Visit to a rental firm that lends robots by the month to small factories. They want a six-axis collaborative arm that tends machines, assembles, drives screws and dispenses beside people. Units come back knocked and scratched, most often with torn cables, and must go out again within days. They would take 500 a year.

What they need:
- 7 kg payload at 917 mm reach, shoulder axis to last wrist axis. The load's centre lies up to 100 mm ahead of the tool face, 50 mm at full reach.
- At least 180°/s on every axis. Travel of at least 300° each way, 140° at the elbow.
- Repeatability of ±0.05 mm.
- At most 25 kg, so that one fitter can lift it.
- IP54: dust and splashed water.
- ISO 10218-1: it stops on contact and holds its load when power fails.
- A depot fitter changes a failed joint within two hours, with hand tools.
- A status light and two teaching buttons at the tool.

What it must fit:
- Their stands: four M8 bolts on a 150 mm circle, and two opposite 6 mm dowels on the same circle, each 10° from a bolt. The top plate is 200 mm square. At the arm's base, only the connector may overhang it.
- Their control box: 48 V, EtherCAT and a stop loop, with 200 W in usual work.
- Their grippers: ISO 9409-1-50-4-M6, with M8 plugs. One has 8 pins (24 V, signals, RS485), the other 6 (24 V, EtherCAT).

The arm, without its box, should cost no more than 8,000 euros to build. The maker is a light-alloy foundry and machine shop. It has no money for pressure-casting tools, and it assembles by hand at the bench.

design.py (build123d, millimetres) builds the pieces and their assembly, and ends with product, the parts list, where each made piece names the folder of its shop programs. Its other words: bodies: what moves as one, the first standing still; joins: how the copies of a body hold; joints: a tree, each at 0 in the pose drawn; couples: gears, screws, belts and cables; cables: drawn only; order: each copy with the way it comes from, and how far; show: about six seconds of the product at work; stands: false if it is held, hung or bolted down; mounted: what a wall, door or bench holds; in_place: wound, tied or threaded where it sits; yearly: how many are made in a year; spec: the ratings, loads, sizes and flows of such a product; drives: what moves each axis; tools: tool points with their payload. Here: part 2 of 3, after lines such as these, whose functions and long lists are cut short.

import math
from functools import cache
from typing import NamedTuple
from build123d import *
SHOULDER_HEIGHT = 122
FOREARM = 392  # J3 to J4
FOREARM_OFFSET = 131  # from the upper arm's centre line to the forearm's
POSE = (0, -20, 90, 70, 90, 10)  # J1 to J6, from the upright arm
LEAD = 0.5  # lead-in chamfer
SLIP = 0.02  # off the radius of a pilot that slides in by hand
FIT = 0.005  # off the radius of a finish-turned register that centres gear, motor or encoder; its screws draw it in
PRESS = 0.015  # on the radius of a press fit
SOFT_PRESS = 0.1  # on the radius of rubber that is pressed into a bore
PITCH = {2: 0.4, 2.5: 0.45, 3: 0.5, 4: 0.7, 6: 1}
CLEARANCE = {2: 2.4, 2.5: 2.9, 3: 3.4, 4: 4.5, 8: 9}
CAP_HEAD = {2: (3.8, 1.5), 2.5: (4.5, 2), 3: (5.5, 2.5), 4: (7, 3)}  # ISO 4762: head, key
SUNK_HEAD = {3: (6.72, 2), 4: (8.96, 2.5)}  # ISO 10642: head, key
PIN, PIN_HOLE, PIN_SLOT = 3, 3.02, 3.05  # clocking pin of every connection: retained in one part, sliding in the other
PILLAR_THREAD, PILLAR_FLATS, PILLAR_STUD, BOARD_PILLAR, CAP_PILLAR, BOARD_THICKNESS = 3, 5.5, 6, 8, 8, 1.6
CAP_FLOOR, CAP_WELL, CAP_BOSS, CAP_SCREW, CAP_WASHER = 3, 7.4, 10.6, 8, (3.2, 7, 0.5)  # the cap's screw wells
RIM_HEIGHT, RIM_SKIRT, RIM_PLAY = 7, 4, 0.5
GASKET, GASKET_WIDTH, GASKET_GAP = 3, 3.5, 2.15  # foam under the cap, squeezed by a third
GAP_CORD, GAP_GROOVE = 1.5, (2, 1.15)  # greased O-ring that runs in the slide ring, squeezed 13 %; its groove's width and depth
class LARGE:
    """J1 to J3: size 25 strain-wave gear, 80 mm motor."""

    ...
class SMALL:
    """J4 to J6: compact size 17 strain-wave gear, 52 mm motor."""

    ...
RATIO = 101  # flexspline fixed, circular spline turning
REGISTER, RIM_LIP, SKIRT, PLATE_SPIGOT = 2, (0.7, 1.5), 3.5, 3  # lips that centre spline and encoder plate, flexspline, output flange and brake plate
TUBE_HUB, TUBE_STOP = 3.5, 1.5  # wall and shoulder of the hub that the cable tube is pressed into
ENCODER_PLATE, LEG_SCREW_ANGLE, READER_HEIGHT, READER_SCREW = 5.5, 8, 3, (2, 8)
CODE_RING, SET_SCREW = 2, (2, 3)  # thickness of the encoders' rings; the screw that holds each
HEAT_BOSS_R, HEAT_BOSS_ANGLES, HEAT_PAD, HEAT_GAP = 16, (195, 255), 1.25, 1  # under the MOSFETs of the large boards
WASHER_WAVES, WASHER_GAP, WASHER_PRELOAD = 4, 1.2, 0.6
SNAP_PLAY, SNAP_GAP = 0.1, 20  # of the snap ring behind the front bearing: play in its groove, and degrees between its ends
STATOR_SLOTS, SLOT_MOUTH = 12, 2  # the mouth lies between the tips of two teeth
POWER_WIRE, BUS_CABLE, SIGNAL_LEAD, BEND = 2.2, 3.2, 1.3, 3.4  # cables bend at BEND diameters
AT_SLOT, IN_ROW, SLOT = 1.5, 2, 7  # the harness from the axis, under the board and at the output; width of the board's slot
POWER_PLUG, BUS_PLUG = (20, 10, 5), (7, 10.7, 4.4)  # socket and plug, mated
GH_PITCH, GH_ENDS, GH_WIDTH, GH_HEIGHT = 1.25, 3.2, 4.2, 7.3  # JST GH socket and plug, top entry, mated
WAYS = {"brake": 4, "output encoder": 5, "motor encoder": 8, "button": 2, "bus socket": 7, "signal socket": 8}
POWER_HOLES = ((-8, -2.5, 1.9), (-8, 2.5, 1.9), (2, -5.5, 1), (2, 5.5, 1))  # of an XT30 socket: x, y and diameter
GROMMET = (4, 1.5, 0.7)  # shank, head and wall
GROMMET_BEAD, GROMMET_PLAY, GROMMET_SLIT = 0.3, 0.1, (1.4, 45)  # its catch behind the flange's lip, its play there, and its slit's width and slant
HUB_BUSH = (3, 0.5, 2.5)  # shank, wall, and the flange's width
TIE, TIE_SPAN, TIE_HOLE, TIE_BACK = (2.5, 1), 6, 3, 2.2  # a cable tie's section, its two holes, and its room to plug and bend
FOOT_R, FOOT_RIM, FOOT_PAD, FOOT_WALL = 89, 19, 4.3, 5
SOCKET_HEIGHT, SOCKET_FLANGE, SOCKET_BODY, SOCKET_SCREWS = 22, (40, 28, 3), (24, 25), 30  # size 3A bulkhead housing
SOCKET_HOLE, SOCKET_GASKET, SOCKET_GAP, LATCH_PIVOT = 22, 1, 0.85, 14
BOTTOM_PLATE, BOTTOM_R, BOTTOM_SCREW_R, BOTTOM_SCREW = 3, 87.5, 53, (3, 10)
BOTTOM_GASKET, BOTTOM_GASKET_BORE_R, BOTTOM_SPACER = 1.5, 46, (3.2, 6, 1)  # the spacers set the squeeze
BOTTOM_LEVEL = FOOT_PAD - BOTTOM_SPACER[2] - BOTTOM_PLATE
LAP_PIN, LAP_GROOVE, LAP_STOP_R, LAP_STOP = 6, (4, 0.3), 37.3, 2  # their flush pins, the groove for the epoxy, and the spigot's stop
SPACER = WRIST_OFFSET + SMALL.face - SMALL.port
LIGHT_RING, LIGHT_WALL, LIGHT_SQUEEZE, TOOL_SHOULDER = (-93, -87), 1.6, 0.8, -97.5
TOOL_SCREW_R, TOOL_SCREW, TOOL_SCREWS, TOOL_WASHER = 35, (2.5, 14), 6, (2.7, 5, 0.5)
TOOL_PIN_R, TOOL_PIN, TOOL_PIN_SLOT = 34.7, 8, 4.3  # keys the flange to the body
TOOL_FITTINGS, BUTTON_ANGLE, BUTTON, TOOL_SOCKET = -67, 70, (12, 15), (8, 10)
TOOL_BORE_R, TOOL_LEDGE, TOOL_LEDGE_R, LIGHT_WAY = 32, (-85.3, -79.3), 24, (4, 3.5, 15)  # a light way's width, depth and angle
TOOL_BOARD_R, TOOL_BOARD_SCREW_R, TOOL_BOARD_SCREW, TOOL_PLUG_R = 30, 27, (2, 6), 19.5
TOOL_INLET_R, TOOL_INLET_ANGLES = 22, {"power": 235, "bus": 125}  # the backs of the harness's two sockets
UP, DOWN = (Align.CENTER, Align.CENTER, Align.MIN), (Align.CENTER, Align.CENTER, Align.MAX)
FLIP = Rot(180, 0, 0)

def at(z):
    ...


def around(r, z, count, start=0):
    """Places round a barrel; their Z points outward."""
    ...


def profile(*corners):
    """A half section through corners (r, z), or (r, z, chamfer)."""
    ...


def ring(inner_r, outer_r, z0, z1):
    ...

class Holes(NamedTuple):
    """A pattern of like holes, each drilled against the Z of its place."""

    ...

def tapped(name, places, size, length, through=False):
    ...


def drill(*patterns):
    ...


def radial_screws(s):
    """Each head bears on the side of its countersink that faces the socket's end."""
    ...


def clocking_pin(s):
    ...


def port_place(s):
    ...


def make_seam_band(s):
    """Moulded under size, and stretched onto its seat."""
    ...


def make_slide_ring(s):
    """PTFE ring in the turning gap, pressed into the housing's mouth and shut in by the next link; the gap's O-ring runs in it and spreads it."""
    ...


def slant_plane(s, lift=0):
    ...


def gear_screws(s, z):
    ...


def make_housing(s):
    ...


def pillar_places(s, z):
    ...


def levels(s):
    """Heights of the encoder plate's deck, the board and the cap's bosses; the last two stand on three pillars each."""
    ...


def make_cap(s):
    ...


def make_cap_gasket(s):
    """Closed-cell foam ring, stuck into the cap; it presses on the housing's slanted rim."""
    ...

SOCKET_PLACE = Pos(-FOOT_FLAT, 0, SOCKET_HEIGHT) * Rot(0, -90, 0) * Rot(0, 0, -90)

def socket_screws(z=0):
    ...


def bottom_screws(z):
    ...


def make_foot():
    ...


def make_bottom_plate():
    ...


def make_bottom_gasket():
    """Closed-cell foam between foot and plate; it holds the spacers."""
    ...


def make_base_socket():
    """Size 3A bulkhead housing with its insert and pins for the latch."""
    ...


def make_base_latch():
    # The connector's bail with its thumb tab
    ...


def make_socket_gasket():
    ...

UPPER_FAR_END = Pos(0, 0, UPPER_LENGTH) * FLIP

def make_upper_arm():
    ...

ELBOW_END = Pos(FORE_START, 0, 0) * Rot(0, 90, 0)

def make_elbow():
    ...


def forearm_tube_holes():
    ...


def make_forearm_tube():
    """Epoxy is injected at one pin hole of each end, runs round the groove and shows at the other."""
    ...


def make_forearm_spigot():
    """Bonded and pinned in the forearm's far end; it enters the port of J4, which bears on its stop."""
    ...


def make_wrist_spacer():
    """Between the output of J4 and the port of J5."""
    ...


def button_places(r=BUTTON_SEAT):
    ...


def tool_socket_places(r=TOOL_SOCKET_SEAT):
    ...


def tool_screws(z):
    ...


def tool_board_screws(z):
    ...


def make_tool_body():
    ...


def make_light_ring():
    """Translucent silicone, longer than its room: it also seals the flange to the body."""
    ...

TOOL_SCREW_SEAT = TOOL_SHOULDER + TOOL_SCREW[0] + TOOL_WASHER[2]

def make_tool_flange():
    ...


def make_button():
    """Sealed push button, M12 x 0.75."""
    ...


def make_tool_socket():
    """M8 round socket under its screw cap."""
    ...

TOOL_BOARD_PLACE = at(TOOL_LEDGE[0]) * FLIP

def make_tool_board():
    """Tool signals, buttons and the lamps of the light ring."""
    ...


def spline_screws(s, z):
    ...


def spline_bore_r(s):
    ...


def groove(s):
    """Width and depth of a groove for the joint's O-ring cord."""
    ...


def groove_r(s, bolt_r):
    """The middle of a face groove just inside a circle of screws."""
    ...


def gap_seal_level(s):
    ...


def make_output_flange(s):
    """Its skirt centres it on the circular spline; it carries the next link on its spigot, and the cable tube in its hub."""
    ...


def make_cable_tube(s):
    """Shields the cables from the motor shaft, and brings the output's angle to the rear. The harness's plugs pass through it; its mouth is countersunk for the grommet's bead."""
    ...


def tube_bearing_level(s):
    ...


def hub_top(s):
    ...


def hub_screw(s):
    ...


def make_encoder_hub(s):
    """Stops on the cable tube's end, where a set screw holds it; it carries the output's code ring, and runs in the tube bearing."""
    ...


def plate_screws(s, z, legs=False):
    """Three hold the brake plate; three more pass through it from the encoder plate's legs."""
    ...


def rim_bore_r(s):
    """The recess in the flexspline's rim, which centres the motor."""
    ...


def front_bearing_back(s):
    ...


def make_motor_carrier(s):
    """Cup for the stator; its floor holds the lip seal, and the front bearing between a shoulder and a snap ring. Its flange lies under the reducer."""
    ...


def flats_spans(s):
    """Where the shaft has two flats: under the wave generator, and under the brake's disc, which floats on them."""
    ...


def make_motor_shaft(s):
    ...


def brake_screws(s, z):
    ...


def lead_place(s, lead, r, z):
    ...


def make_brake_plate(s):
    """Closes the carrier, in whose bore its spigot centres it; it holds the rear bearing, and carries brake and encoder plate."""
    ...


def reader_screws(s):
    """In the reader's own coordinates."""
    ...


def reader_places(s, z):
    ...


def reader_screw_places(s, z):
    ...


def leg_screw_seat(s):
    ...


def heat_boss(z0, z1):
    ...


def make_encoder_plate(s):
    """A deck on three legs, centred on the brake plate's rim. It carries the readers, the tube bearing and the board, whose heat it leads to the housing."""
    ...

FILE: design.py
def drive_board_outline(s):
    """Round, with a slot over the cable tube that ends where the cables begin to bend, holes for two cable ties, and a notch toward the port."""
    ends = [side * round(AT_SLOT + BEND * d - 0.5, 1) for side, d, _ in HARNESS.values()]
    with BuildSketch() as outline:
        Circle(s.board_r)
        with Locations((0, sum(ends) / 2)):
            SlotOverall(ends[0] - ends[1], SLOT, rotation=90, mode=Mode.SUBTRACT)
        with Locations((s.notch[0] + s.board_r / 2, 0)):
            RectangleRounded(s.board_r, s.notch[1], 2, mode=Mode.SUBTRACT)
        with PolarLocations(s.pillar_r, 3, s.pillar_angle):
            Circle(PILLAR_THREAD / 2 + 0.1, mode=Mode.SUBTRACT)
        with Locations(*(spot for kind in HARNESS for spot in tie_holes(harness_plugs(s, kind)[0], kind))):
            Circle(TIE_HOLE / 2, mode=Mode.SUBTRACT)
    return outline.sketch


@cache
def make_drive_board(s):
    (pitch, hole), down = s.motor_holes, at(-levels(s)[1])
    with BuildPart() as board:
        extrude(drive_board_outline(s), amount=BOARD_THICKNESS)
        drill(*power_plug_holes([down * plug for plug in harness_plugs(s, "power")]),
              Holes("motor plug", [down * lead_plug(s, "motor") * Pos(k * pitch, 0, 0) for k in (-1, 0, 1)], hole, BOARD_THICKNESS))
    return board.part


@cache
def make_elbow_drive_board():
    """The large board with its EtherCAT ports the other way round: at the elbow the bus comes in through the port."""
    with BuildPart() as board:
        add(make_drive_board(LARGE))
    return board.part


# ---------------------------------------------------------------- Inside a joint: bought pieces
def torus(r, z, cord_r):
    return Face(Wire.make_circle(cord_r, Plane.XZ.shift_origin((r, 0, z))))


def roller(s, gap=0):
    """Section of the crossed rollers, or with a gap of their track."""
    z, half = (s.outer_ring[0] + s.inner_ring[1]) / 2, (s.inner_ring[1] - s.outer_ring[0]) / 6 + gap
    return profile((s.race_r - half, z), (s.race_r, z - half), (s.race_r + half, z), (s.race_r, z + half))


@cache
def make_output_bearing_outer(s):
    """Its lip centres the flexspline."""
    (front, back), outside, (thick, high) = s.outer_ring, s.gear_r - SLIP, RIM_LIP
    with BuildPart() as outer:
        revolve(profile((s.race_r + 0.05, front), (outside, front, 0.3), (outside, back + high, 0.3), (s.gear_r - thick, back + high), (s.gear_r - thick, back), (s.race_r + 0.05, back)), Axis.Z)
        revolve(roller(s), Axis.Z)
        drill(Holes("screws", gear_screws(s, s.outer_ring[0]), CLEARANCE[s.screw], s.outer_ring[1] - s.outer_ring[0]))
    return outer.part


def inner_ring_holes(s):
    return tapped("spline screws", spline_screws(s, s.inner_ring[0]), s.screw, s.web + s.spline_screw - s.inner_ring[0] + 1)


@cache
def make_output_bearing_inner(s):
    """Its lip centres the circular spline."""
    with BuildPart() as inner:
        revolve(ring(spline_bore_r(s) + 0.8, s.race_r, *s.inner_ring), Axis.Z)
        revolve(ring(s.spline_r, s.race_r, s.inner_ring[0] - REGISTER, s.inner_ring[0]), Axis.Z)
        revolve(roller(s, 0.05), Axis.Z, mode=Mode.SUBTRACT)
        drill(inner_ring_holes(s))
    return inner.part


@cache
def make_circular_spline(s):
    with BuildPart() as spline:
        revolve(profile((spline_bore_r(s), s.spline[0], 0.3), (s.spline_r - FIT, s.spline[0], 0.3), (s.spline_r - FIT, s.spline[1]), (spline_bore_r(s), s.spline[1])), Axis.Z)
        drill(Holes("screws", spline_screws(s, s.spline[0]), CLEARANCE[s.screw], s.spline[1] - s.spline[0]))
    return spline.part


@cache
def make_flexspline(s):
    """Thin hat: toothed at its open end, clamped at its rim."""
    (front, back), outside, rim, edge = s.flex_rim, s.flex_r + s.flex_wall, rim_bore_r(s), s.gear_r - RIM_LIP[0] - FIT
    with BuildPart() as hat:
        revolve(profile((s.flex_r, s.teeth[0]), (outside, s.teeth[0]), (outside, front + 0.5, 0.4), (rim, front + 0.5), (rim, front), (edge, front), (edge, back),
                        (rim, back), (rim, front + 0.5 + s.flex_wall), (s.flex_r, front + 0.5 + s.flex_wall, 0.7)), Axis.Z)
        drill(Holes("screws", gear_screws(s, front), CLEARANCE[s.screw], back - front))
    return hat.part


def cam_r(s):
    return 0.74 * s.flex_r


def double_d(s):
    with BuildSketch() as bore:
        Circle(s.drive_r)
        Rectangle(3 * s.drive_r, s.flats, mode=Mode.INTERSECT)
    return bore.sketch


@cache
def make_wave_generator(s):
    with BuildPart() as cam:
        with BuildSketch(Plane.XY.offset(s.teeth[0])):
            Circle(cam_r(s))
            add(double_d(s), mode=Mode.SUBTRACT)
        extrude(amount=s.teeth[1] - s.teeth[0])
    return cam.part


@cache
def make_flexible_bearing(s):
    inside, outside, (front, back) = cam_r(s), s.flex_r - 0.05, s.teeth
    race = (outside - inside) / 5
    with BuildPart() as bearing:
        revolve(ring(inside, inside + race, front, back), Axis.Z)
        revolve(ring(outside - race, outside, front, back), Axis.Z)
        revolve(torus((inside + outside) / 2, (front + back) / 2, 1.7 * race), Axis.Z)
    return bearing.part


def stator_slots(s):
    inside, outside = s.rotor_r + 2, 0.92 * s.stator_r
    with BuildSketch() as slots:
        with PolarLocations((inside + outside) / 2, STATOR_SLOTS):
            Trapezoid(0.33 * outside, outside - inside, 78, rotation=90)
    return slots.sketch


@cache
def make_stator(s):
    """A stack of thin, insulated electrical steel with half-closed slots."""
    with BuildPart() as core:
        with BuildSketch(Plane.XY.offset(s.stack[0])):
            Circle(s.stator_r)
            Circle(s.rotor_r + 0.5, mode=Mode.SUBTRACT)
            add(stator_slots(s), mode=Mode.SUBTRACT)
            with PolarLocations(s.rotor_r, STATOR_SLOTS):
                Rectangle(6, SLOT_MOUTH, mode=Mode.SUBTRACT)
        extrude(amount=s.stack[1] - s.stack[0])
    return core.part


@cache
def make_winding(s):
    inside, outside = s.rotor_r + 1.9, s.stator_r - 1.3
    with BuildPart() as winding:
        extrude(Pos(0, 0, s.stack[0]) * stator_slots(s), amount=s.stack[1] - s.stack[0])
        for z, way in zip(s.stack, (-1, 1)):
            revolve(profile((inside, z), (outside, z), (outside, z + way * s.winding, 1), (inside, z + way * s.winding, 1.5)), Axis.Z)
    return winding.part


@cache
def make_rotor(s):
    """Steel sleeve with ten magnets."""
    with BuildPart() as rotor:
        with BuildSketch(Plane.XY.offset(s.stack[0])):
            Circle(s.rotor_r)
            Circle(s.rotor_bore_r, mode=Mode.SUBTRACT)
            with PolarLocations(s.rotor_r, 10):
                Rectangle(s.rotor_r - s.rotor_bore_r, 1.2, mode=Mode.SUBTRACT)
        extrude(amount=s.stack[1] - s.stack[0])
    return rotor.part


def brake_disc_span(s):
    return s.plate_top + 1.6, s.plate_top + 3.6


@cache
def make_brake(s):
    """Mounting plate, armature and coil housing; springs clamp the disc when the coil is dead."""
    (front, back), hub, (size, _) = brake_disc_span(s), s.drive_r + 3, s.brake_screw
    with BuildPart() as brake:
        revolve(profile((s.bearing[0] / 2 + 2, s.plate_top), (s.brake_r, s.plate_top), (s.brake_r, s.brake_top, LEAD), (hub, s.brake_top), (hub, back + 0.1),
                        (s.brake_bolt_r - size, back + 0.1), (s.brake_bolt_r - size, front - 0.1), (s.bearing[0] / 2 + 2, front - 0.1)), Axis.Z)
        for z in (front, back + 1.6):
            revolve(ring(s.brake_r - 1, s.brake_r, z, z + 0.5), Axis.Z, mode=Mode.SUBTRACT)
        drill(Holes("screws", brake_screws(s, s.brake_top), CLEARANCE[size], s.brake_top - s.plate_top), Holes("heads", brake_screws(s, s.brake_top), CAP_HEAD[size][0] + 0.5, size))
    return brake.part


@cache
def make_brake_disc(s):
    (front, back), hub, rim = brake_disc_span(s), s.drive_r + 2.5, s.brake_bolt_r - s.brake_screw[0] - 0.5
    with BuildPart() as disc:
        revolve(profile((0, front), (rim, front), (rim, back), (hub, back), (hub, s.brake_top - 2), (0, s.brake_top - 2)), Axis.Z)
        extrude(Pos(0, 0, front) * double_d(s), amount=s.brake_top - front, mode=Mode.SUBTRACT)
    return disc.part


def motor_ring_screw(s, sunk=True):
    """The set screw, or the mouth of its hole."""
    return around(s.tail_r - SLIP + SET_SCREW[1] if sunk else s.ring_r[0] + 2.5, (flats_spans(s)[1][1] + s.shaft_end) / 2, 1, 180)


def motor_ring_hole(s):
    return tapped("set screw", motor_ring_screw(s, sunk=False), SET_SCREW[0], s.ring_r[0] + 2.5 - s.tail_r, through=True)


@cache
def make_motor_encoder_ring(s):
    """Its hub stops on the shaft's shoulder, where a set screw holds it."""
    hub, (inside, outside), under = flats_spans(s)[1][1], s.ring_r, s.ring_top - CODE_RING
    with BuildPart() as code:
        revolve(profile((s.tail_r, hub, 0.3), (inside + 2.5, hub), (inside + 2.5, under), (outside, under), (outside, s.ring_top), (inside + 0.5, s.ring_top), (inside + 0.5, s.shaft_end), (s.tail_r, s.shaft_end)), Axis.Z)
        drill(motor_ring_hole(s))
    return code.part


@cache
def make_output_encoder_ring(s):
    with BuildPart() as code:
        revolve(ring(s.tube_r + 1, s.ring_r[0], s.ring_top - CODE_RING, s.ring_top), Axis.Z)
    return code.part


@cache
def make_thermal_pad():
    """Thicker than its room by a quarter."""
    middle = levels(LARGE)[1] - HEAT_GAP / 2
    with BuildPart() as pad:
        heat_boss(middle - HEAT_PAD / 2, middle + HEAT_PAD / 2)
    return pad.part


@cache
def make_reader(s):
    inside, outside, wide = s.reader
    with BuildPart() as reader:
        with BuildSketch():
            with Locations(((inside + outside) / 2, 0)):
                RectangleRounded(outside - inside, wide, 1.5)
            with Locations(*reader_screws(s)):
                Circle(READER_SCREW[0] / 2, mode=Mode.SUBTRACT)
        extrude(amount=-READER_HEIGHT)
    return reader.part


@cache
def make_bearing_ring(sizes, outer):
    """One ring of a thin-section ball bearing; the balls go with the outer one."""
    inside, outside, wide = sizes[0] / 2, sizes[1] / 2, sizes[2]
    race, middle = 0.3 * (outside - inside), (inside + outside) / 2
    with BuildPart() as bearing:
        if outer:
            revolve(profile((outside - race, 0), (outside, 0, 0.2), (outside, wide, 0.2), (outside - race, wide)), Axis.Z)
            revolve(torus(middle, wide / 2, race), Axis.Z)
        else:
            revolve(profile((inside, 0, 0.2), (inside + race, 0), (inside + race, wide), (inside, wide, 0.2)), Axis.Z)
            revolve(torus(middle, wide / 2, race + 0.03), Axis.Z, mode=Mode.SUBTRACT)
    return bearing.part


@cache
def make_wave_washer(s):
    """Higher than its room by the preload."""
    (bore, thick), outside = s.washer, s.bearing[1] / 2
    half, rise = 0.6 * outside, WASHER_GAP + WASHER_PRELOAD - thick
    sections = [Plane.YZ.rotated((0, 0, k * 360 / WASHER_WAVES)).offset(half + 0.5) for k in range(WASHER_WAVES)]
    with BuildPart() as washer:
        Cylinder(outside, thick, align=UP)
        with BuildSketch(*sections):
            Rectangle(2 * half, 2)
        extrude(amount=outside, mode=Mode.SUBTRACT)
        with BuildSketch(*sections):
            with BuildLine():
                for z in (0, thick):
                    Spline((-half, z), (0, z + rise), (half, z), tangents=((1, 0), (1, 0)))
                for side in (-1, 1):
                    Line((side * half, 0), (side * half, thick))
            make_face()
        extrude(amount=outside)
        revolve(ring(bore / 2, outside - 0.15, -1, 3), Axis.Z, mode=Mode.INTERSECT)
    return washer.part


@cache
def make_lip_seal(sizes):
    inside, outside, wide = sizes[0] / 2, sizes[1] / 2 + SOFT_PRESS, sizes[2]
    with BuildPart() as seal:
        revolve(profile((outside, 0), (outside, wide, 0.3), (inside + 0.5, wide), (inside - 0.1, 0.8), (inside + 0.4, 0.3), (inside + 1, wide - 1), (outside - 0.8, wide - 1), (outside - 0.8, 0)), Axis.Z)
    return seal.part


@cache
def make_o_ring(bore, cord):
    with BuildPart() as o_ring:
        revolve(torus((bore + cord) / 2, 0, cord / 2), Axis.Z)
    return o_ring.part


def o_ring_bores(s):
    """Under the flexspline's rim, under the circular spline, and in the turning gap."""
    return *(round(2 * groove_r(s, bolt_r) - s.cord, 1) for bolt_r in (s.gear_bolt_r, s.spline_bolt_r)), round(2 * (s.collar_r - GAP_GROOVE[1]), 1)


@cache
def make_cable_grommet(s):
    """Split nylon bush that snaps behind the lip of the output flange's mouth; the harness slides and twists freely in it, and bridges its slanted slit."""
    (shank, head, wall), (slit, slant), hole = GROMMET, GROMMET_SLIT, s.tube_bore_r
    neck, bead, catch = hole - GROMMET_PLAY, hole + GROMMET_BEAD, TUBE_STOP + GROMMET_PLAY
    with BuildPart() as grommet:
        revolve(profile((hole - wall, -head, 0.6), (hole + 1.5, -head, 0.4), (hole + 1.5, 0), (neck, 0), (neck, catch), (bead, catch), (bead, catch + 0.3), (hole - GROMMET_BEAD, shank), (hole - wall, shank)), Axis.Z)
        with Locations(Pos(hole, 0, (shank - head) / 2) * Rot(slant, 0, 0)):
            Box(hole, slit, 2 * (head + shank), mode=Mode.SUBTRACT)
    return grommet.part


@cache
def make_hub_bush(s):
    """Lines the encoder hub's mouth, where the tube turns round the harness; it leaves the tube's whole bore free for the plugs."""
    (shank, wall, flange), bore = HUB_BUSH, s.tube_bore_r
    with BuildPart() as bush:
        revolve(profile((bore, -shank), (bore + wall + PRESS, -shank, 0.2), (bore + wall + PRESS, 0), (bore + flange, 0), (bore + flange, wall), (bore, wall, 0.4)), Axis.Z)
    return bush.part


@cache
def make_cable_tie(d):
    """Round a cable that lies on the board, with its head under the board."""
    (wide, thick), high = TIE, BOARD_THICKNESS + d + 0.2
    with BuildPart() as tie:
        with BuildSketch(Plane.XZ):
            with Locations((0, high / 2 - BOARD_THICKNESS)):
                RectangleRounded(TIE_SPAN + thick, high + 2 * thick, 1.5)
                RectangleRounded(TIE_SPAN - thick, high, 0.5, mode=Mode.SUBTRACT)
        extrude(amount=wide / 2, both=True)
        with Locations((0, 0, -BOARD_THICKNESS - thick / 2)):
            Box(4, 4.5, 3.5, align=DOWN)
    return tie.part


@cache
def make_circlip(s):
    """DIN 471, with its lugs."""
    bore, thick, wide, lug = s.clip
    with BuildPart() as clip:
        with BuildSketch():
            Circle(bore / 2 + wide)
            with Locations((0, bore / 2 + lug - 3)):
                RectangleRounded(11, 6, 2)
            Circle(bore / 2, mode=Mode.SUBTRACT)
            with Locations((0, bore / 2)):
                Rectangle(3, bore / 2 + lug, mode=Mode.SUBTRACT)
        extrude(amount=-thick)
    return clip.part


@cache
def make_snap_ring(s):
    """Flat wire, sprung into a bore. It takes the wave generator's pull toward the motor, which is more than the wave washer's force."""
    outside, thick, wide = s.snap_ring
    with BuildPart() as snap:
        revolve(ring(outside / 2 - wide, outside / 2, 0, thick), Axis.Z, 360 - SNAP_GAP)
    return snap.part


@cache
def make_plug(sizes):
    """Board socket with its keyed plug in it."""
    long, wide, high = sizes
    with BuildPart() as plug:
        Box(long, wide, high, align=UP)
        with Locations((long / 2, wide / 2, high)):
            Box(long / 2, 1.6, 1.6, mode=Mode.SUBTRACT)
    return plug.part


def pillar_depth(length):
    return min(length - 3, 7)


@cache
def make_pillar(length):
    with BuildPart() as pillar:
        with BuildSketch():
            RegularPolygon(PILLAR_FLATS / 2, 6, major_radius=False, rotation=30)
        extrude(amount=length)
        Cylinder(PILLAR_THREAD / 2, PILLAR_STUD, align=DOWN)
        with Locations((0, 0, length)):
            Cylinder(PILLAR_THREAD / 2, pillar_depth(length), align=DOWN, mode=Mode.SUBTRACT)
    return pillar.part


@cache
def make_cap_screw(size, length):
    head, key = CAP_HEAD[size]
    with BuildPart() as screw:
        revolve(profile((0, -length), (size / 2, -length, 0.12 * size), (size / 2, 0), (head / 2, 0), (head / 2, size, 0.1 * size), (0, size)), Axis.Z)
        with BuildSketch(Plane.XY.offset(size)):
            RegularPolygon(key / 2, 6, major_radius=False)
        extrude(amount=-0.55 * size, mode=Mode.SUBTRACT)
    return screw.part


@cache
def make_sunk_screw(size, length):
    head, key = SUNK_HEAD[size]
    with BuildPart() as screw:
        revolve(profile((0, -length), (size / 2, -length, 0.1 * size), (size / 2, (size - head) / 2), (head / 2, 0), (0, 0)), Axis.Z)
        with BuildSketch():
            RegularPolygon(key / 2, 6, major_radius=False)
        extrude(amount=-0.44 * size, mode=Mode.SUBTRACT)
    return screw.part


@cache
def make_set_screw(size, length):
    with BuildPart() as screw:
        revolve(profile((0, -length), (size / 2, -length, 0.12 * size), (size / 2, 0), (0, 0)), Axis.Z)
        with BuildSketch():
            RegularPolygon(0.225 * size, 6, major_radius=False)
        extrude(amount=-0.6 * size, mode=Mode.SUBTRACT)
    return screw.part


@cache
def make_washer(sizes):
    with BuildPart() as washer:
        revolve(ring(sizes[0] / 2, sizes[1] / 2, 0, sizes[2]), Axis.Z)
    return washer.part


@cache
def make_pin(length):
    with BuildPart() as pin:
        revolve(profile((0, 0), (PIN / 2, 0, 0.3), (PIN / 2, length, 0.3), (0, length)), Axis.Z)
    return pin.part


# ---------------------------------------------------------------- Plugs and cables
# Side of the slot, diameter and plug of the two cables that pass from joint to joint
HARNESS = {"power": (1, POWER_WIRE, POWER_PLUG), "bus": (-1, BUS_CABLE, BUS_PLUG)}


def harness_plugs(s, kind):
    """On top of the board, their X the way the cable leaves: one faces the slot from behind its cable tie, one the notch."""
    (side, d, (long, _, _)), top = HARNESS[kind], levels(s)[1] + BOARD_THICKNESS
    return [Pos(0, side * (AT_SLOT + BEND * d + 2 * TIE_BACK + long / 2), top) * Rot(0, 0, -90 * side), Pos(s.by_port[0] - BEND * d - long / 2, -side * s.by_port[1], top)]


def tool_inlet(kind):
    """The harness's plug on the tool board's back; it faces the axis."""
    return Rot(0, 0, TOOL_INLET_ANGLES[kind]) * Pos(TOOL_INLET_R - HARNESS[kind][2][0] / 2, 0, TOOL_LEDGE[0]) * Rot(0, 0, 180)


def tie_place(plug, kind):
    return plug * Pos(HARNESS[kind][2][0] / 2 + TIE_BACK, 0, 0) * Rot(0, 0, 90)


def tie_holes(plug, kind):
    return [tuple((tie_place(plug, kind) * Pos(side * TIE_SPAN / 2, 0, 0)).position)[:2] for side in (1, -1)]


def power_plug_holes(plugs):
    return [Holes("power plug", [plug * Pos(x, y, 0) for plug in plugs], d, BOARD_THICKNESS) for x, y, d in POWER_HOLES]


def gh_plug(lead):
    """Sizes of a lead's top-entry socket and plug."""
    return GH_ENDS + WAYS[lead] * GH_PITCH, GH_WIDTH, GH_HEIGHT


def lead_plug(s, lead):
    """Under the board, above the part that it serves."""
    return lead_place(s, lead, s.lead_r, levels(s)[1]) * Rot(0, 0, 90) * FLIP


def tool_plugs():
    """On the tool board's back: two buttons, the EtherCAT socket and the I/O socket."""
    return [Rot(0, 0, angle) * Pos(TOOL_PLUG_R, 0, TOOL_LEDGE[0]) * Rot(0, 0, 90) for angle in (BUTTON_ANGLE, -BUTTON_ANGLE, 0, 180)]


# ---------------------------------------------------------------- Where the joints stand
def upright(k):
    """At J2 to J5 the arm stands upright half a turn from where the pieces are drawn."""
    return Rot(0, 0, 180 if 2 <= k <= 5 else 0)


def turned(place, k):
    """Turned by the angle of joint k."""
    return place * upright(k) * Rot(0, 0, POSE[k - 1])


def on_socket(s, socket):
    return socket * Pos(0, 0, -s.face)


def by_port(s, spigot):
    return spigot * port_place(s).inverse()


OUT1 = Pos(0, 0, SHOULDER_HEIGHT)
J1 = turned(OUT1, 1)
OUT2 = on_socket(LARGE, J1 * port_place(LARGE))
J2 = turned(OUT2, 2)
UPPER = J2 * port_place(LARGE)
J3 = by_port(LARGE, UPPER * UPPER_FAR_END)
OUT3 = turned(J3, 3)
ELBOW = OUT3 * Pos(0, 0, -FOREARM_OFFSET)
J4 = ELBOW * Pos(FOREARM, 0, 0) * Rot(0, 180, 0)
OUT4 = turned(J4, 4)
WRIST = OUT4 * Pos(0, 0, SMALL.face - SPACER)
J5 = by_port(SMALL, WRIST)
OUT5 = turned(J5, 5)
J6 = by_port(SMALL, OUT5 * Pos(0, 0, SMALL.face))
OUT6 = turned(J6, 6)

LARGE.housings, LARGE.outputs = (J1, J2, J3), (OUT1, OUT2, OUT3)
SMALL.housings, SMALL.outputs = (J4, J5, J6), (OUT4, OUT5, OUT6)
LARGE.sockets = [out * Pos(0, 0, LARGE.face) for out in LARGE.outputs] + [J2 * port_place(LARGE), J3 * port_place(LARGE)]
SMALL.sockets = [out * Pos(0, 0, SMALL.face) for out in SMALL.outputs] + [J4 * port_place(SMALL), J5 * port_place(SMALL)]

LINKS = ("base", "shoulder link", "upper arm", "forearm", "wrist link 1", "wrist link 2", "tool head")
AXES = ("base", "shoulder", "elbow", "wrist 1", "wrist 2", "wrist 3")
SPEEDS = (200, 200, 225, 225, 225, 225)
TRAVEL = (360, 360, 160, 360, 360, 360)


def in_joints(s, piece, *places):
    return [frame * place * piece for frame in s.housings for place in places or [Location()]]


def on_outputs(s, piece, *places):
    return [frame * place * piece for frame in s.outputs for place in places or [Location()]]


def in_all(piece, places):
    return [copy for s in (LARGE, SMALL) for copy in in_joints(s, piece, *places(s))]


def at_sockets(s, piece, *places):
    return [frame * place * piece for frame in s.sockets for place in places or [Location()]]


def motor_bearings(s):
    return at(s.front_bearing), at(s.rear_bearing)


def gasket_place(s):
    return slant_plane(s, RIM_SKIRT - GASKET_GAP).location * at(GASKET_GAP * math.cos(math.radians(s.slant)) - GASKET)


def lap_pins():
    return [place * at(-0.1 - LAP_PIN) for holes in forearm_tube_holes() for place in holes.places]


def ties(kind):
    """One on each drive board, and one on the tool board."""
    return [*in_all(make_cable_tie(HARNESS[kind][1]), lambda s: [tie_place(harness_plugs(s, kind)[0], kind)]), OUT6 * tie_place(tool_inlet(kind), kind) * make_cable_tie(HARNESS[kind][1])]


def pin_place(s):
    return clocking_pin(s)[0] * at(-0.3 - s.pin)


if __name__ == "__main__":
    L, S = LARGE, SMALL
    assembly = Compound(children=[
        Location() * make_foot(),  # Foot-1
        at(FOOT_PAD - (BOTTOM_SPACER[2] + BOTTOM_GASKET) / 2) * make_bottom_gasket(),  # Bottom gasket-1
        *[place * make_washer(BOTTOM_SPACER) for place in bottom_screws(FOOT_PAD)],  # Bottom spacer
        at(BOTTOM_LEVEL) * make_bottom_plate(),  # Bottom plate-1
        *[place * make_sunk_screw(*BOTTOM_SCREW) for place in bottom_screws(BOTTOM_LEVEL)],  # Bottom screw
        SOCKET_PLACE * at((SOCKET_GAP - SOCKET_GASKET) / 2) * make_socket_gasket(),  # Connector gasket-1
        SOCKET_PLACE * at(SOCKET_GAP) * make_base_socket(),  # Base connector-1
        SOCKET_PLACE * at(SOCKET_GAP) * make_base_latch(),  # Connector latch-1
        *[place * make_cap_screw(3, 10) for place in socket_screws(SOCKET_GAP + SOCKET_FLANGE[2])],  # Connector screw
        UPPER * make_upper_arm(),  # Upper arm-1
        ELBOW * make_elbow(),  # Elbow-1
        ELBOW * ELBOW_END * make_forearm_tube(),  # Forearm tube-1
        J4 * port_place(S) * make_forearm_spigot(),  # Forearm spigot-1
        *[ELBOW * ELBOW_END * place * make_pin(LAP_PIN) for place in lap_pins()],  # Forearm pin
        WRIST * make_wrist_spacer(),  # Wrist spacer-1
        OUT6 * make_tool_body(),  # Tool body-1
        OUT6 * at(LIGHT_RING[0] - LIGHT_SQUEEZE / 2) * make_light_ring(),  # Light ring-1
        OUT6 * make_tool_flange(),  # Tool flange-1
        OUT6 * Pos(TOOL_PIN_R, 0, LIGHT_RING[1] - TOOL_PIN / 2) * make_pin(TOOL_PIN),  # Tool flange pin-1
        *[OUT6 * place * make_washer(TOOL_WASHER) for place in tool_screws(TOOL_SCREW_SEAT)],  # Tool flange washer
        *[OUT6 * place * make_cap_screw(*TOOL_SCREW) for place in tool_screws(TOOL_SCREW_SEAT - TOOL_WASHER[2])],  # Tool flange screw
        *[OUT6 * place * make_button() for place in button_places()],  # Button
        OUT6 * tool_socket_places()[0] * make_tool_socket(),  # Bus socket-1
        OUT6 * tool_socket_places()[1] * make_tool_socket(),  # Signal socket-1
        OUT6 * TOOL_BOARD_PLACE * make_tool_board(),  # Tool board-1
        *[OUT6 * place * make_cap_screw(*TOOL_BOARD_SCREW) for place in tool_board_screws(TOOL_LEDGE[0] - BOARD_THICKNESS)],  # Tool board screw
        OUT6 * tool_inlet("power") * make_plug(POWER_PLUG),  # Tool supply plug-1
        OUT6 * tool_inlet("bus") * make_plug(BUS_PLUG),  # Tool bus plug-1
        *[OUT6 * place * make_plug(gh_plug("button")) for place in tool_plugs()[:2]],  # Button plug
        OUT6 * tool_plugs()[2] * make_plug(gh_plug("bus socket")),  # Tool plug-1
        OUT6 * tool_plugs()[3] * make_plug(gh_plug("signal socket")),  # Tool signal plug-1
        *in_joints(L, make_housing(L)),  # Large housing
        *in_joints(L, make_cap(L)),  # Large cap
        *in_joints(L, make_cap_gasket(L), gasket_place(L)),  # Large cap gasket

        *in_joints(L, make_slide_ring(L)),  # Large slide ring
        *at_sockets(L, make_seam_band(L)),  # Large seam band
        *at_sockets(L, make_pin(L.pin), pin_place(L)),  # Large clocking pin
        *at_sockets(L, make_sunk_screw(L.screw, L.radial_screw), *radial_screws(L)),  # Large radial screw
        *on_outputs(L, make_output_flange(L)),  # Large output flange
        *on_outputs(L, make_o_ring(o_ring_bores(L)[1], L.cord), at(L.spline[0] - groove(L)[1] / 2)),  # Large flange O-ring
        *on_outputs(L, make_o_ring(o_ring_bores(L)[2], GAP_CORD), at(gap_seal_level(L))),  # Large gap O-ring
        *on_outputs(L, make_cable_tube(L)),  # Large cable tube
        *on_outputs(L, make_cable_grommet(L), at(L.face - L.spigot)),  # Large cable grommet
        *on_outputs(L, make_cap_screw(L.screw, L.spline_screw), *spline_screws(L, L.web)),  # Large spline screw
        *on_outputs(L, make_circular_spline(L)),  # Large circular spline
        *on_outputs(L, make_output_bearing_inner(L)),  # Large output bearing inner ring
        *in_joints(L, make_output_bearing_outer(L)),  # Large output bearing outer ring
        *in_joints(L, make_flexspline(L)),  # Large flexspline
        *in_joints(L, make_cap_screw(L.screw, L.gear_screw), *gear_screws(L, L.outer_ring[0])),  # Large reducer screw
        *in_joints(L, make_wave_generator(L)),  # Large wave generator
        *in_joints(L, make_flexible_bearing(L)),  # Large flexible bearing
        *in_joints(L, make_circlip(L), at(L.teeth[0])),  # Large circlip
        *in_joints(L, make_motor_carrier(L)),  # Large motor carrier
        *in_joints(L, make_o_ring(o_ring_bores(L)[0], L.cord), at(L.flex_rim[1] + groove(L)[1] / 2)),  # Large carrier O-ring
        *in_joints(L, make_lip_seal(L.seal), at(L.hub_end)),  # Large shaft seal
        *in_joints(L, make_stator(L)),  # Large stator
        *in_joints(L, make_winding(L)),  # Large winding
        *in_joints(L, make_motor_shaft(L)),  # Large motor shaft
        *in_joints(L, make_rotor(L)),  # Large rotor
        *in_joints(L, make_lip_seal(L.tube_seal), at(L.nose)),  # Large tube seal
        *in_joints(L, make_bearing_ring(L.bearing, False), *motor_bearings(L)),  # Large motor bearing inner ring
        *in_joints(L, make_bearing_ring(L.bearing, True), *motor_bearings(L)),  # Large motor bearing outer ring
        *in_joints(L, make_snap_ring(L), at(front_bearing_back(L))),  # Large snap ring
        *in_joints(L, make_wave_washer(L), at(L.rear_bearing + L.bearing[2] - WASHER_PRELOAD / 2)),  # Large wave washer
        *in_joints(L, make_brake_plate(L)),  # Large brake plate
        *in_joints(L, make_cap_screw(*L.plate_screw), *plate_screws(L, L.plate_top)),  # Large plate screw
        *in_joints(L, make_brake(L)),  # Large brake
        *in_joints(L, make_brake_disc(L)),  # Large brake disc
        *in_joints(L, make_cap_screw(*L.brake_screw), *brake_screws(L, L.brake_top - L.brake_screw[0])),  # Large brake screw
        *in_joints(L, make_motor_encoder_ring(L)),  # Large motor encoder ring
        *in_joints(L, make_encoder_hub(L)),  # Large encoder hub
        *on_outputs(L, make_hub_bush(L), at(hub_top(L))),  # Large hub bush
        *on_outputs(L, make_output_encoder_ring(L)),  # Large output encoder ring
        *in_joints(L, make_encoder_plate(L)),  # Large encoder plate
        *in_joints(L, make_cap_screw(*L.leg_screw), *plate_screws(L, leg_screw_seat(L), legs=True)),  # Large leg screw
        *on_outputs(L, make_bearing_ring(L.tube_bearing, False), at(tube_bearing_level(L))),  # Large tube bearing inner ring
        *in_joints(L, make_bearing_ring(L.tube_bearing, True), at(tube_bearing_level(L))),  # Large tube bearing outer ring
        *in_joints(L, make_reader(L), reader_places(L, levels(L)[0])[0]),  # Large motor encoder reader
        *in_joints(L, make_reader(L), reader_places(L, levels(L)[0])[1]),  # Large output encoder reader
        *in_joints(L, make_thermal_pad()),  # Large thermal pad
        *[frame * at(levels(L)[1]) * make_drive_board(L) for frame in (J1, J2)],  # Large drive board
        J3 * at(levels(L)[1]) * make_elbow_drive_board(),  # Elbow drive board-1
        *in_joints(L, make_plug(POWER_PLUG), *harness_plugs(L, "power")),  # Large power plug
        *in_joints(L, make_plug(L.motor_plug), lead_plug(L, "motor")),  # Large motor plug
        *in_joints(S, make_housing(S)),  # Small housing
        *in_joints(S, make_cap(S)),  # Small cap
        *in_joints(S, make_cap_gasket(S), gasket_place(S)),  # Small cap gasket
        *in_joints(S, make_slide_ring(S)),  # Small slide ring
        *at_sockets(S, make_seam_band(S)),  # Small seam band
        *at_sockets(S, make_pin(S.pin), pin_place(S)),  # Small clocking pin
        *at_sockets(S, make_sunk_screw(S.screw, S.radial_screw), *radial_screws(S)),  # Small radial screw
        *on_outputs(S, make_output_flange(S)),  # Small output flange
        *on_outputs(S, make_o_ring(o_ring_bores(S)[1], S.cord), at(S.spline[0] - groove(S)[1] / 2)),  # Small flange O-ring
        *on_outputs(S, make_o_ring(o_ring_bores(S)[2], GAP_CORD), at(gap_seal_level(S))),  # Small gap O-ring
        *on_outputs(S, make_cable_tube(S)),  # Small cable tube
        *on_outputs(S, make_cable_grommet(S), at(S.face - S.spigot)),  # Small cable grommet
        *on_outputs(S, make_cap_screw(S.screw, S.spline_screw), *spline_screws(S, S.web)),  # Small spline screw
        *on_outputs(S, make_circular_spline(S)),  # Small circular spline
        *on_outputs(S, make_output_bearing_inner(S)),  # Small output bearing inner ring
        *in_joints(S, make_output_bearing_outer(S)),  # Small output bearing outer ring
        *in_joints(S, make_flexspline(S)),  # Small flexspline
        *in_joints(S, make_cap_screw(S.screw, S.gear_screw), *gear_screws(S, S.outer_ring[0])),  # Small reducer screw
        *in_joints(S, make_wave_generator(S)),  # Small wave generator
        *in_joints(S, make_flexible_bearing(S)),  # Small flexible bearing
        *in_joints(S, make_circlip(S), at(S.teeth[0])),  # Small circlip
        *in_joints(S, make_motor_carrier(S)),  # Small motor carrier
        *in_joints(S, make_o_ring(o_ring_bores(S)[0], S.cord), at(S.flex_rim[1] + groove(S)[1] / 2)),  # Small carrier O-ring
        *in_joints(S, make_lip_seal(S.seal), at(S.hub_end)),  # Small shaft seal
        *in_joints(S, make_stator(S)),  # Small stator
        *in_joints(S, make_winding(S)),  # Small winding
        *in_joints(S, make_motor_shaft(S)),  # Small motor shaft
        *in_joints(S, make_rotor(S)),  # Small rotor
        *in_joints(S, make_lip_seal(S.tube_seal), at(S.nose)),  # Small tube seal
        *in_joints(S, make_bearing_ring(S.bearing, False), *motor_bearings(S)),  # Small motor bearing inner ring
        *in_joints(S, make_bearing_ring(S.bearing, True), *motor_bearings(S)),  # Small motor bearing outer ring
        *in_joints(S, make_snap_ring(S), at(front_bearing_back(S))),  # Small snap ring
        *in_joints(S, make_wave_washer(S), at(S.rear_bearing + S.bearing[2] - WASHER_PRELOAD / 2)),  # Small wave washer
        *in_joints(S, make_brake_plate(S)),  # Small brake plate
        *in_joints(S, make_cap_screw(*S.plate_screw), *plate_screws(S, S.plate_top)),  # Small plate screw
        *in_joints(S, make_brake(S)),  # Small brake
        *in_joints(S, make_brake_disc(S)),  # Small brake disc
        *in_joints(S, make_cap_screw(*S.brake_screw), *brake_screws(S, S.brake_top - S.brake_screw[0])),  # Small brake screw
        *in_joints(S, make_motor_encoder_ring(S)),  # Small motor encoder ring
        *in_joints(S, make_encoder_hub(S)),  # Small encoder hub
        *on_outputs(S, make_hub_bush(S), at(hub_top(S))),  # Small hub bush
        *on_outputs(S, make_output_encoder_ring(S)),  # Small output encoder ring
        *in_joints(S, make_encoder_plate(S)),  # Small encoder plate
        *in_joints(S, make_cap_screw(*S.leg_screw), *plate_screws(S, leg_screw_seat(S), legs=True)),  # Small leg screw
        *on_outputs(S, make_bearing_ring(S.tube_bearing, False), at(tube_bearing_level(S))),  # Small tube bearing inner ring
        *in_joints(S, make_bearing_ring(S.tube_bearing, True), at(tube_bearing_level(S))),  # Small tube bearing outer ring
        *in_joints(S, make_reader(S), reader_places(S, levels(S)[0])[0]),  # Small motor encoder reader
        *in_joints(S, make_reader(S), reader_places(S, levels(S)[0])[1]),  # Small output encoder reader
        *in_joints(S, make_drive_board(S), at(levels(S)[1])),  # Small drive board
        *in_joints(S, make_plug(POWER_PLUG), *harness_plugs(S, "power")),  # Small power plug
        *in_joints(S, make_plug(S.motor_plug), lead_plug(S, "motor")),  # Small motor plug
        *in_all(make_cap_screw(*READER_SCREW), lambda s: reader_screw_places(s, levels(s)[0] + ENCODER_PLATE)),  # Reader screw
        *in_all(make_pillar(BOARD_PILLAR), lambda s: pillar_places(s, levels(s)[0] + ENCODER_PLATE)),  # Board pillar
        *in_all(make_pillar(CAP_PILLAR), lambda s: pillar_places(s, levels(s)[1] + BOARD_THICKNESS)),  # Cap pillar
        *in_all(make_washer(CAP_WASHER), lambda s: pillar_places(s, levels(s)[2] + CAP_FLOOR)),  # Cap washer
        *in_all(make_cap_screw(PILLAR_THREAD, CAP_SCREW), lambda s: pillar_places(s, levels(s)[2] + CAP_FLOOR + CAP_WASHER[2])),  # Cap screw
        *in_all(make_set_screw(*SET_SCREW), motor_ring_screw),  # Motor ring screw
        *in_all(make_set_screw(*SET_SCREW), hub_screw),  # Encoder hub screw
        *ties("power"),  # Power cable tie
        *ties("bus"),  # Bus cable tie
        *in_all(make_plug(BUS_PLUG), lambda s: harness_plugs(s, "bus")),  # Bus plug
        *in_all(make_plug(gh_plug("brake")), lambda s: [lead_plug(s, "brake")]),  # Brake plug
        *in_all(make_plug(gh_plug("output encoder")), lambda s: [lead_plug(s, "output encoder")]),  # Signal plug
        *in_all(make_plug(gh_plug("motor encoder")), lambda s: [lead_plug(s, "motor encoder")]),  # Motor encoder plug
    ])


# ---------------------------------------------------------------- The product
GREY, SILVER, BLACK = "#a3adb8 paint", "#b4b4b4 anodised aluminium", "#262626 anodised aluminium"
BAR, CASTING = "aluminium 6061-T6", "aluminium A356"


def copies(piece, first=1, count=1):
    return [f"{piece}-{n}" for n in range(first, first + count)]


def made(piece, material, finish, **more):
    return {piece: {"folder": piece.lower().replace(" ", "_"), "material": material, "finish": finish, **more}}


def bought(piece, name, material=None, finish=None, grams=None, **more):
    return {piece: {"bought": name, **{key: value for key, value in dict(material=material, finish=finish, grams=grams).items() if value}, **more}}


def thread(male, d, start, end, pitch=None):
    return {"male": male, "d": d, "pitch": pitch or PITCH[d], "from": list(start), "to": list(end)}


def cap_screw(piece, size, length, finish="blackened steel"):
    return bought(piece, f"ISO4762 M{size}x{length}", finish=finish)


def cable_tie(piece):
    return bought(piece, f"cable tie {TIE[0]} mm", "PA6", "black plastic")


def top_entry(piece, lead):
    return bought(piece, f"JST GH socket and plug, {WAYS[lead]} ways, top entry", "PA6", "white plastic")


def pillar(piece, length):
    threads = [thread(True, PILLAR_THREAD, (0, 0, 0), (0, 0, -PILLAR_STUD)), thread(False, PILLAR_THREAD, (0, 0, length), (0, 0, length - pillar_depth(length)))]
    return bought(piece, f"hex standoff M3x{length}, stud {PILLAR_STUD}", "brass", "brass", threads=threads)


XT30, GH_SIDE = "XT30 socket and plug, side entry, 15 A, 30 A peak", "JST GH socket and plug, 6 ways, side entry"


def joint_pieces(s, size, motor, brake, bearings, motor_plug, grams):
    """All pieces of one size of joint; grams are the catalogue's."""
    n, g = s.name + " ", iter(grams)
    reducer, motor = f"strain wave reducer, hat type, size {size}, ratio 100, with crossed roller bearing", f"frameless servo motor {2 * s.stator_r} mm, 48 V, {motor}"
    brake, encoder = f"spring-applied brake {2 * s.brake_r:g} mm, 24 V, {brake}", f"magnetic ring encoder, size {size}, 5 V"
    motor_encoder, output_encoder = f"incremental {encoder}, with U V W commutation tracks", f"absolute 20 bit multi-turn {encoder}, with self-powered turn counter"
    # All are shielded and greased for life; the motor's have C3 clearance, of which their tight journals take up a part
    races = [f"ball bearing {number}, {'x'.join(map(str, sizes))}" for number, sizes in zip(bearings, (s.bearing, s.tube_bearing))]
    hole = motor_ring_hole(s)
    hub_threads = [thread(False, hole.tap, spot(p), spot(p, (0, 0, -hole.tap_depth))) for p in hole.places]
    spline_holes = inner_ring_holes(s)
    ring_threads = [thread(False, s.screw, p.position, (p * at(-spline_holes.tap_depth)).position) for p in spline_holes.places]
    reader_threads = [thread(False, READER_SCREW[0], (x, y, 0), (x, y, -READER_HEIGHT)) for x, y in reader_screws(s)]
    return {
        **made(n + "housing", CASTING, GREY),
        **made(n + "cap", "PC-ABS", "#a3adb8 plastic"),
        **made(n + "cap gasket", "foam", "black rubber"),
        **made(n + "seam band", "rubber EPDM", "#a3adb8 rubber"),
        **made(n + "slide ring", "PTFE", "#d8d6d0 plastic"),
        **made(n + "output flange", "aluminium 7075-T6", "aluminium"),
        **made(n + "cable tube", "stainless steel 304", "stainless steel"),
        **made(n + "motor carrier", BAR, "aluminium"),
        **made(n + "motor shaft", "alloy steel 42CrMo4", "steel"),
        **made(n + "brake plate", BAR, "aluminium"),
        **made(n + "encoder plate", BAR, "aluminium"),
        **made(n + "encoder hub", "aluminium 7075-T6", "aluminium"),
        **made(n + "drive board", "FR4", "green plastic"),
        **bought(n + "output bearing outer ring", reducer, "steel", "steel", next(g)),
        **bought(n + "output bearing inner ring", reducer, "steel", "steel", next(g), threads=ring_threads),
        **bought(n + "circular spline", reducer, "ductile iron", "blackened steel", next(g)),
        **bought(n + "flexspline", reducer, "steel", "steel", next(g)),
        **bought(n + "wave generator", reducer, "steel", "blackened steel", next(g)),
        **bought(n + "flexible bearing", reducer, "steel", "steel", next(g)),
        **bought(n + "stator", motor, "steel", "dark grey steel", next(g)),
        **bought(n + "winding", motor, "copper", "copper", next(g)),
        **bought(n + "rotor", motor, "steel", "nickel", next(g)),
        **bought(n + "brake", brake, "steel", "zinc steel", next(g)),
        **bought(n + "brake disc", brake, "steel", "blackened steel", next(g)),
        **bought(n + "motor encoder ring", motor_encoder, "aluminium", "blackened steel", threads=hub_threads),
        **bought(n + "motor encoder reader", motor_encoder, "aluminium", BLACK, threads=reader_threads),
        **bought(n + "output encoder ring", output_encoder, "aluminium", "blackened steel"),
        **bought(n + "output encoder reader", output_encoder, "aluminium", "blue anodised aluminium", threads=reader_threads),
        **bought(n + "motor bearing inner ring", races[0], "steel", "steel"),
        **bought(n + "motor bearing outer ring", races[0], "steel", "steel"),
        **bought(n + "tube bearing inner ring", races[1], "steel", "steel"),
        **bought(n + "tube bearing outer ring", races[1], "steel", "steel"),
        **bought(n + "wave washer", f"wave spring washer for a {s.bearing[1]} mm bearing, {WASHER_WAVES} waves, {s.washer[1]} thick", "spring steel", "blackened steel", flexible=True),
        **bought(n + "shaft seal", f"lip seal {'x'.join(map(str, s.seal))}", "rubber FKM", "brown rubber"),
        **bought(n + "tube seal", f"lip seal {'x'.join(map(str, s.tube_seal))}", "rubber FKM", "brown rubber"),
        **bought(n + "carrier O-ring", f"ORING {o_ring_bores(s)[0]:g}x{s.cord}"),
        **bought(n + "flange O-ring", f"ORING {o_ring_bores(s)[1]:g}x{s.cord}"),
        **bought(n + "gap O-ring", f"ORING {o_ring_bores(s)[2]:g}x{GAP_CORD}"),
        **bought(n + "circlip", f"circlip DIN 471 {2 * s.drive_r}x{s.clip[1]}", "spring steel", "blackened steel", flexible=True),
        **bought(n + "snap ring", f"snap ring for a bore, SB {s.bearing[1]}x{s.snap_ring[1]}", "spring steel", "blackened steel", flexible=True),
        **bought(n + "cable grommet", f"split snap bush for a {2 * s.tube_bore_r:g} mm hole in a {TUBE_STOP:g} mm wall", "PA6", "black plastic"),
        **bought(n + "hub bush", f"flanged plastic bush {2 * s.tube_bore_r:g}x{2 * (s.tube_bore_r + HUB_BUSH[1]):g}x{HUB_BUSH[0]}", "PA6", "white plastic"),
        **bought(n + "power plug", XT30, "PA6", "yellow plastic"),
        **bought(n + "motor plug", motor_plug, "PA6", "yellow plastic"),
        **bought(n + "clocking pin", f"ISO2338 {PIN}x{s.pin}"),
        **bought(n + "radial screw", f"ISO10642 M{s.screw}x{s.radial_screw}", finish="blackened steel"),
        **cap_screw(n + "reducer screw", s.screw, s.gear_screw),
        **cap_screw(n + "spline screw", s.screw, s.spline_screw),
        **cap_screw(n + "plate screw", *s.plate_screw),
        **cap_screw(n + "brake screw", *s.brake_screw),
        **cap_screw(n + "leg screw", *s.leg_screw),
    }


def way(place, sign=1):
    """The Z of a place, as a list."""
    return [round(sign * v, 6) for v in place.z_axis.direction]


def spot(place, point=(0, 0, 0)):
    return [round(v, 3) for v in (place * Pos(*point)).position]


def put(names, place=None, sign=1, travel=0):
    names = [names] if isinstance(names, str) else names
    return {"put": names, "from": way(place, sign), "travel": travel} if place else {"put": names}


class Joint:
    """Joint k of six: its copies, and how they are held, driven, wired and put together."""

    SHARED = {"Reader screw": 4, "Board pillar": 3, "Cap pillar": 3, "Cap washer": 3, "Cap screw": 3, "Bus plug": 2, "Brake plug": 1, "Signal plug": 1, "Motor encoder plug": 1, "Power cable tie": 1, "Bus cable tie": 1,
              "Motor ring screw": 1, "Encoder hub screw": 1}
    ROTOR = ("motor shaft", "rotor", "wave generator", "flexible bearing", "circlip", "tube seal", "motor bearing inner ring", "brake disc", "motor encoder ring", "Motor ring screw")
    OUTPUT = ("output flange", "cable tube", "cable grommet", "flange O-ring", "gap O-ring", "spline screw", "circular spline", "output bearing inner ring", "encoder hub", "Encoder hub screw",
              "hub bush", "output encoder ring", "tube bearing inner ring")
    HOUSING = ("housing", "cap", "cap gasket", "slide ring", "output bearing outer ring", "flexspline", "reducer screw", "motor carrier", "carrier O-ring", "shaft seal", "stator", "winding",
               "motor bearing outer ring", "snap ring", "wave washer", "brake plate", "plate screw", "brake", "brake screw", "encoder plate", "leg screw", "tube bearing outer ring", "motor encoder reader",
               "output encoder reader", "Reader screw", "thermal pad", "Board pillar", "drive board", "power plug", "motor plug", "Bus plug", "Brake plug", "Signal plug", "Motor encoder plug",
               "Power cable tie", "Bus cable tie", "Cap pillar", "Cap washer", "Cap screw")

    def __init__(self, k):
        self.k, self.s, self.i, self.name = k, LARGE if k < 3 else SMALL, k % 3, AXES[k]
        self.frame, self.out = self.s.housings[self.i], self.s.outputs[self.i]
        self.inverted = k < 2  # base and shoulder carry their own housing round
        self.housing_body, self.output_body = (LINKS[k + 1], LINKS[k]) if self.inverted else (LINKS[k], LINKS[k + 1])
        self.rotor_body = self.name + " rotor"

    def __call__(self, *pieces):
        counts = {"reducer screw": self.s.screws, "spline screw": self.s.spline_screws, "plate screw": 3, "brake screw": 3, "leg screw": 3, "power plug": 2,
                  "motor bearing inner ring": 2, "motor bearing outer ring": 2, "thermal pad": int(self.s is LARGE)}
        names = []
        for piece in pieces:
            if piece in self.SHARED:
                names += copies(piece, self.k * self.SHARED[piece] + 1, self.SHARED[piece])
            elif (piece, self.name) == ("drive board", "elbow"):
                names += copies("Elbow drive board")
            else:
                names += copies(f"{self.s.name} {piece}", self.i * counts.get(piece, 1) + 1, counts.get(piece, 1))
        return names

    def hinges(self):
        axis = {"type": "hinge", "at": spot(self.frame, (0, 0, self.s.outer_ring[0])), "axis": way(self.frame)}
        return [{"name": self.name, "on": LINKS[self.k], "moves": LINKS[self.k + 1], **axis, "range": [side * TRAVEL[self.k] - POSE[self.k] for side in (-1, 1)]},
                {"name": self.rotor_body, "on": self.housing_body, "moves": self.rotor_body, **axis}]

    def couple(self):
        return {"follows": self.rotor_body, "drive": self.name, "ratio": -RATIO if self.inverted else RATIO, "unit": True, "between": self("flexible bearing", "flexspline" if self.inverted else "circular spline")}

    def drive(self):
        return {"joint": self.name, "by": self("stator", "rotor"), "rated": self.s.rated, "peak": self.s.peak, "speed": SPEEDS[self.k], "brake": True}

    def joins(self):
        # Stator and rotor are bonded with epoxy; the other glued seats take retaining compound, which lets go when heated
        # The cap's gasket and the thermal pad are self-adhesive on one side
        pairs = [("stator", "motor carrier", "glue"), ("rotor", "motor shaft", "glue"), ("output encoder ring", "encoder hub", "glue"), ("cap gasket", "cap", "glue"), ("thermal pad", "encoder plate", "glue"),
                 ("cable tube", "output flange", "press"), ("slide ring", "housing", "press"), ("shaft seal", "motor carrier", "press"), ("tube seal", "motor shaft", "press"),
                 ("motor bearing inner ring", "motor shaft", "press"), ("tube bearing outer ring", "encoder plate", "glue"), ("circlip", "motor shaft", "snap"), ("snap ring", "motor carrier", "snap"),
                 ("cable grommet", "output flange", "snap"), ("hub bush", "encoder hub", "press"), ("Power cable tie", "drive board", "tie"), ("Bus cable tie", "drive board", "tie"),
                 # Only each plug's socket is soldered; the plug latches or grips in it and pulls out by hand
                 *((plug, "drive board", "solder") for plug in ("power plug", "motor plug", "Bus plug", "Brake plug", "Signal plug", "Motor encoder plug"))]
        return [[copy, *self(other), how] for piece, other, how in pairs for copy in self(piece)] + [[self("motor bearing outer ring")[0], *self("motor carrier"), "glue"]]

    def order(self):
        """Groups that end in the tested joint, without its cap."""
        front, rear = (lambda names, travel, sign=sign: put(names, self.frame, sign, travel) for sign in (-1, 1))
        group = lambda name, *steps: {"group": f"{self.name} {name}", "steps": list(steps)}
        aside = lambda name: f"@{self.name} {name}"
        bearings, pad = list(zip(self("motor bearing inner ring"), self("motor bearing outer ring"))), self("thermal pad")
        set_screw = lambda name: put(self(name), self.frame * hub_screw(self.s)[0], 1, 30)
        return [
            group("shaft", put(self("motor shaft")), rear(self("rotor"), 65), rear(list(bearings[1]), 45), front(self("tube seal"), 10)),
            # The shaft is pressed in while a sleeve in the seal's empty bore backs the front bearing's inner ring
            group("motor", put(self("motor carrier")), rear(list(bearings[0]), 60), rear(self("snap ring"), 55), rear(self("stator", "winding"), 40), rear(aside("shaft"), 85), front(self("shaft seal"), 30),
                  front(self("carrier O-ring"), 40)),
            group("output", put(self("output flange")), rear(self("cable tube"), 20), rear(self("flange O-ring"), 130), rear(self("gap O-ring"), 130)),
            group("hub", put(self("encoder hub")), front(self("output encoder ring"), 10)),
            group("encoders", put(self("encoder plate")), front(self("tube bearing inner ring", "tube bearing outer ring"), 45), front(self("motor encoder reader", "output encoder reader"), 40),
                  rear(self("Reader screw"), 20), *[rear(pad, 10)] * len(pad)),
            group("board", put(self("drive board")), rear(self("power plug", "Bus plug"), 10), front(self("motor plug", "Brake plug", "Signal plug", "Motor encoder plug"), 10)),
            group("cap", put(self("cap")), front(self("cap gasket"), 55)),
            # The oval wave generator enters the flexspline's open end, while the shaft is turned slowly
            group("joint", put(self("housing")), front(aside("motor"), 115), front(self("flexspline", "output bearing inner ring", "output bearing outer ring", "circular spline"), 45),
                  front(self("reducer screw"), 60), front(self("wave generator", "flexible bearing"), 25), front(self("circlip"), 15),
                  front(self("slide ring"), 10), front(aside("output"), 130), front(self("spline screw"), 45), rear(self("wave washer"), 60), rear(self("brake plate"), 65),
                  rear(self("plate screw"), 70), rear(self("brake", "brake disc"), 60), rear(self("brake screw"), 65),
                  rear(self("motor encoder ring"), 40), set_screw("Motor ring screw"), rear(aside("hub"), 35), set_screw("Encoder hub screw"),
                  rear(aside("encoders"), 55), rear(self("leg screw"), 60), rear(self("hub bush"), 20), rear(self("Board pillar"), 30), rear(aside("board"), 30), rear(self("Cap pillar"), 20),
                  front(self("cable grommet"), 20)),
        ]

    def closing(self):
        return [{"put": self("Power cable tie", "Bus cable tie"), "in_place": "tied"},
                *(put(names, self.frame, 1, travel) for names, travel in ((f"@{self.name} cap", 55), (self("Cap washer"), 30), (self("Cap screw"), 30)))]

    # Cables are runs of (body, place, point, direction), each leading away from the board.
    def through_shaft(self, wire):
        """Down the cable tube. The wires lie straight in it when the arm stands upright, and nothing grips them before the next board."""
        (kind, beside, _), s, down, twist = WIRES[wire], self.s, (0, 0, -1), POSE[self.k] * (-1 if self.inverted else 1)
        side, row, end = HARNESS[kind][0], in_row(wire), s.face - s.spigot
        return [*past_tie(self.housing_body, self.frame * harness_plugs(s, kind)[0], wire, -1),
                (self.housing_body, self.frame * Rot(0, 0, twist / 2), (0.7 * beside, side * IN_ROW - 0.7 * beside, (s.deck + end) / 2), down),
                (self.output_body, self.out * upright(self.k + 1), (0, row, end), down)]

    def through_port(self, wire):
        """Down the notch, past the motor, and out at the middle of the port."""
        (kind, beside, _), s, down = WIRES[wire], self.s, (0, 0, -1)
        side, d, _ = HARNESS[kind]
        x, y, z, bend, near = s.by_port[0], beside - side * s.by_port[1], levels(s)[1] + BOARD_THICKNESS + d / 2 + 0.1, BEND * d, -in_row(wire)
        return [(self.housing_body, self.frame, *stop) for stop in (((x - bend, y, z), (1, 0, 0)), ((x, y, z - bend), down), ((x, near, bend), down), ((x + bend, near, 0), (1, 0, 0)))]

    def leads(self):
        """Motor, brake and encoder leads, each up to its plug."""
        s, up, board = self.s, (0, 0, 1), levels(self.s)[1]
        reader, winding = ((s.reader[1], 0, s.deck - READER_HEIGHT / 2), (1, 0, 0)), Vector(s.stator_r - 3, 0, s.stack[1] + s.winding)
        past_brake = Vector(s.brake_r + s.motor_lead / 2 + 0.5, 0, s.plate_top)
        starts = {"motor": (winding, (past_brake - winding).normalized() if s is SMALL else up), "brake": ((s.brake_r - 1.5, 0, s.brake_top), up), "motor encoder": reader, "output encoder": reader}
        for lead, start in starts.items():
            d, plug, finish = (s.motor_lead, s.motor_plug, "blue rubber") if lead == "motor" else (SIGNAL_LEAD, gh_plug(lead), "white rubber")
            place = self.frame * lead_place(s, lead, 0, 0)
            between = [(past_brake, start[1])] if lead == "motor" and s is SMALL else []
            yield cable(d, finish, [(self.housing_body, place, *stop) for stop in (start, *between, ((s.lead_r, 0, board - plug[2]), up))])


# The harness's three wires: their cable, how far each lies beside its middle, and their colour
WIRES = {"plus": ("power", POWER_WIRE / 2 + 0.05, "red rubber"), "minus": ("power", -POWER_WIRE / 2 - 0.05, "black rubber"), "bus": ("bus", 0, "green rubber")}


def in_row(wire):
    """From joint to joint the three lie in a row."""
    kind, beside, _ = WIRES[wire]
    return HARNESS[kind][0] * IN_ROW - beside


def past_tie(body, plug, wire, turn):
    """From a plug along the board, under the tie, and round a bend up (1) or down (-1)."""
    kind, beside, _ = WIRES[wire]
    _, d, (long, _, _) = HARNESS[kind]
    x, z, bend = long / 2 + 2 * TIE_BACK, d / 2 + 0.1, BEND * d
    return [(body, plug, *stop) for stop in (((long / 2, beside, z), (1, 0, 0)), ((x, beside, z), (1, 0, 0)), ((x + bend, beside, z + turn * bend), (0, 0, turn)))]


def cable(d, finish, run):
    heading = lambda place, direction: [round(v, 5) for v in (place * Pos(*direction)).position - place.position]
    return {"d": d, "finish": finish, "through": [[body, spot(place, point), heading(place, direction)] for body, place, point, direction in run]}


def back(run):
    return [(body, place, point, tuple(-v for v in direction)) for body, place, point, direction in run[::-1]]


JOINTS = [Joint(k) for k in range(6)]
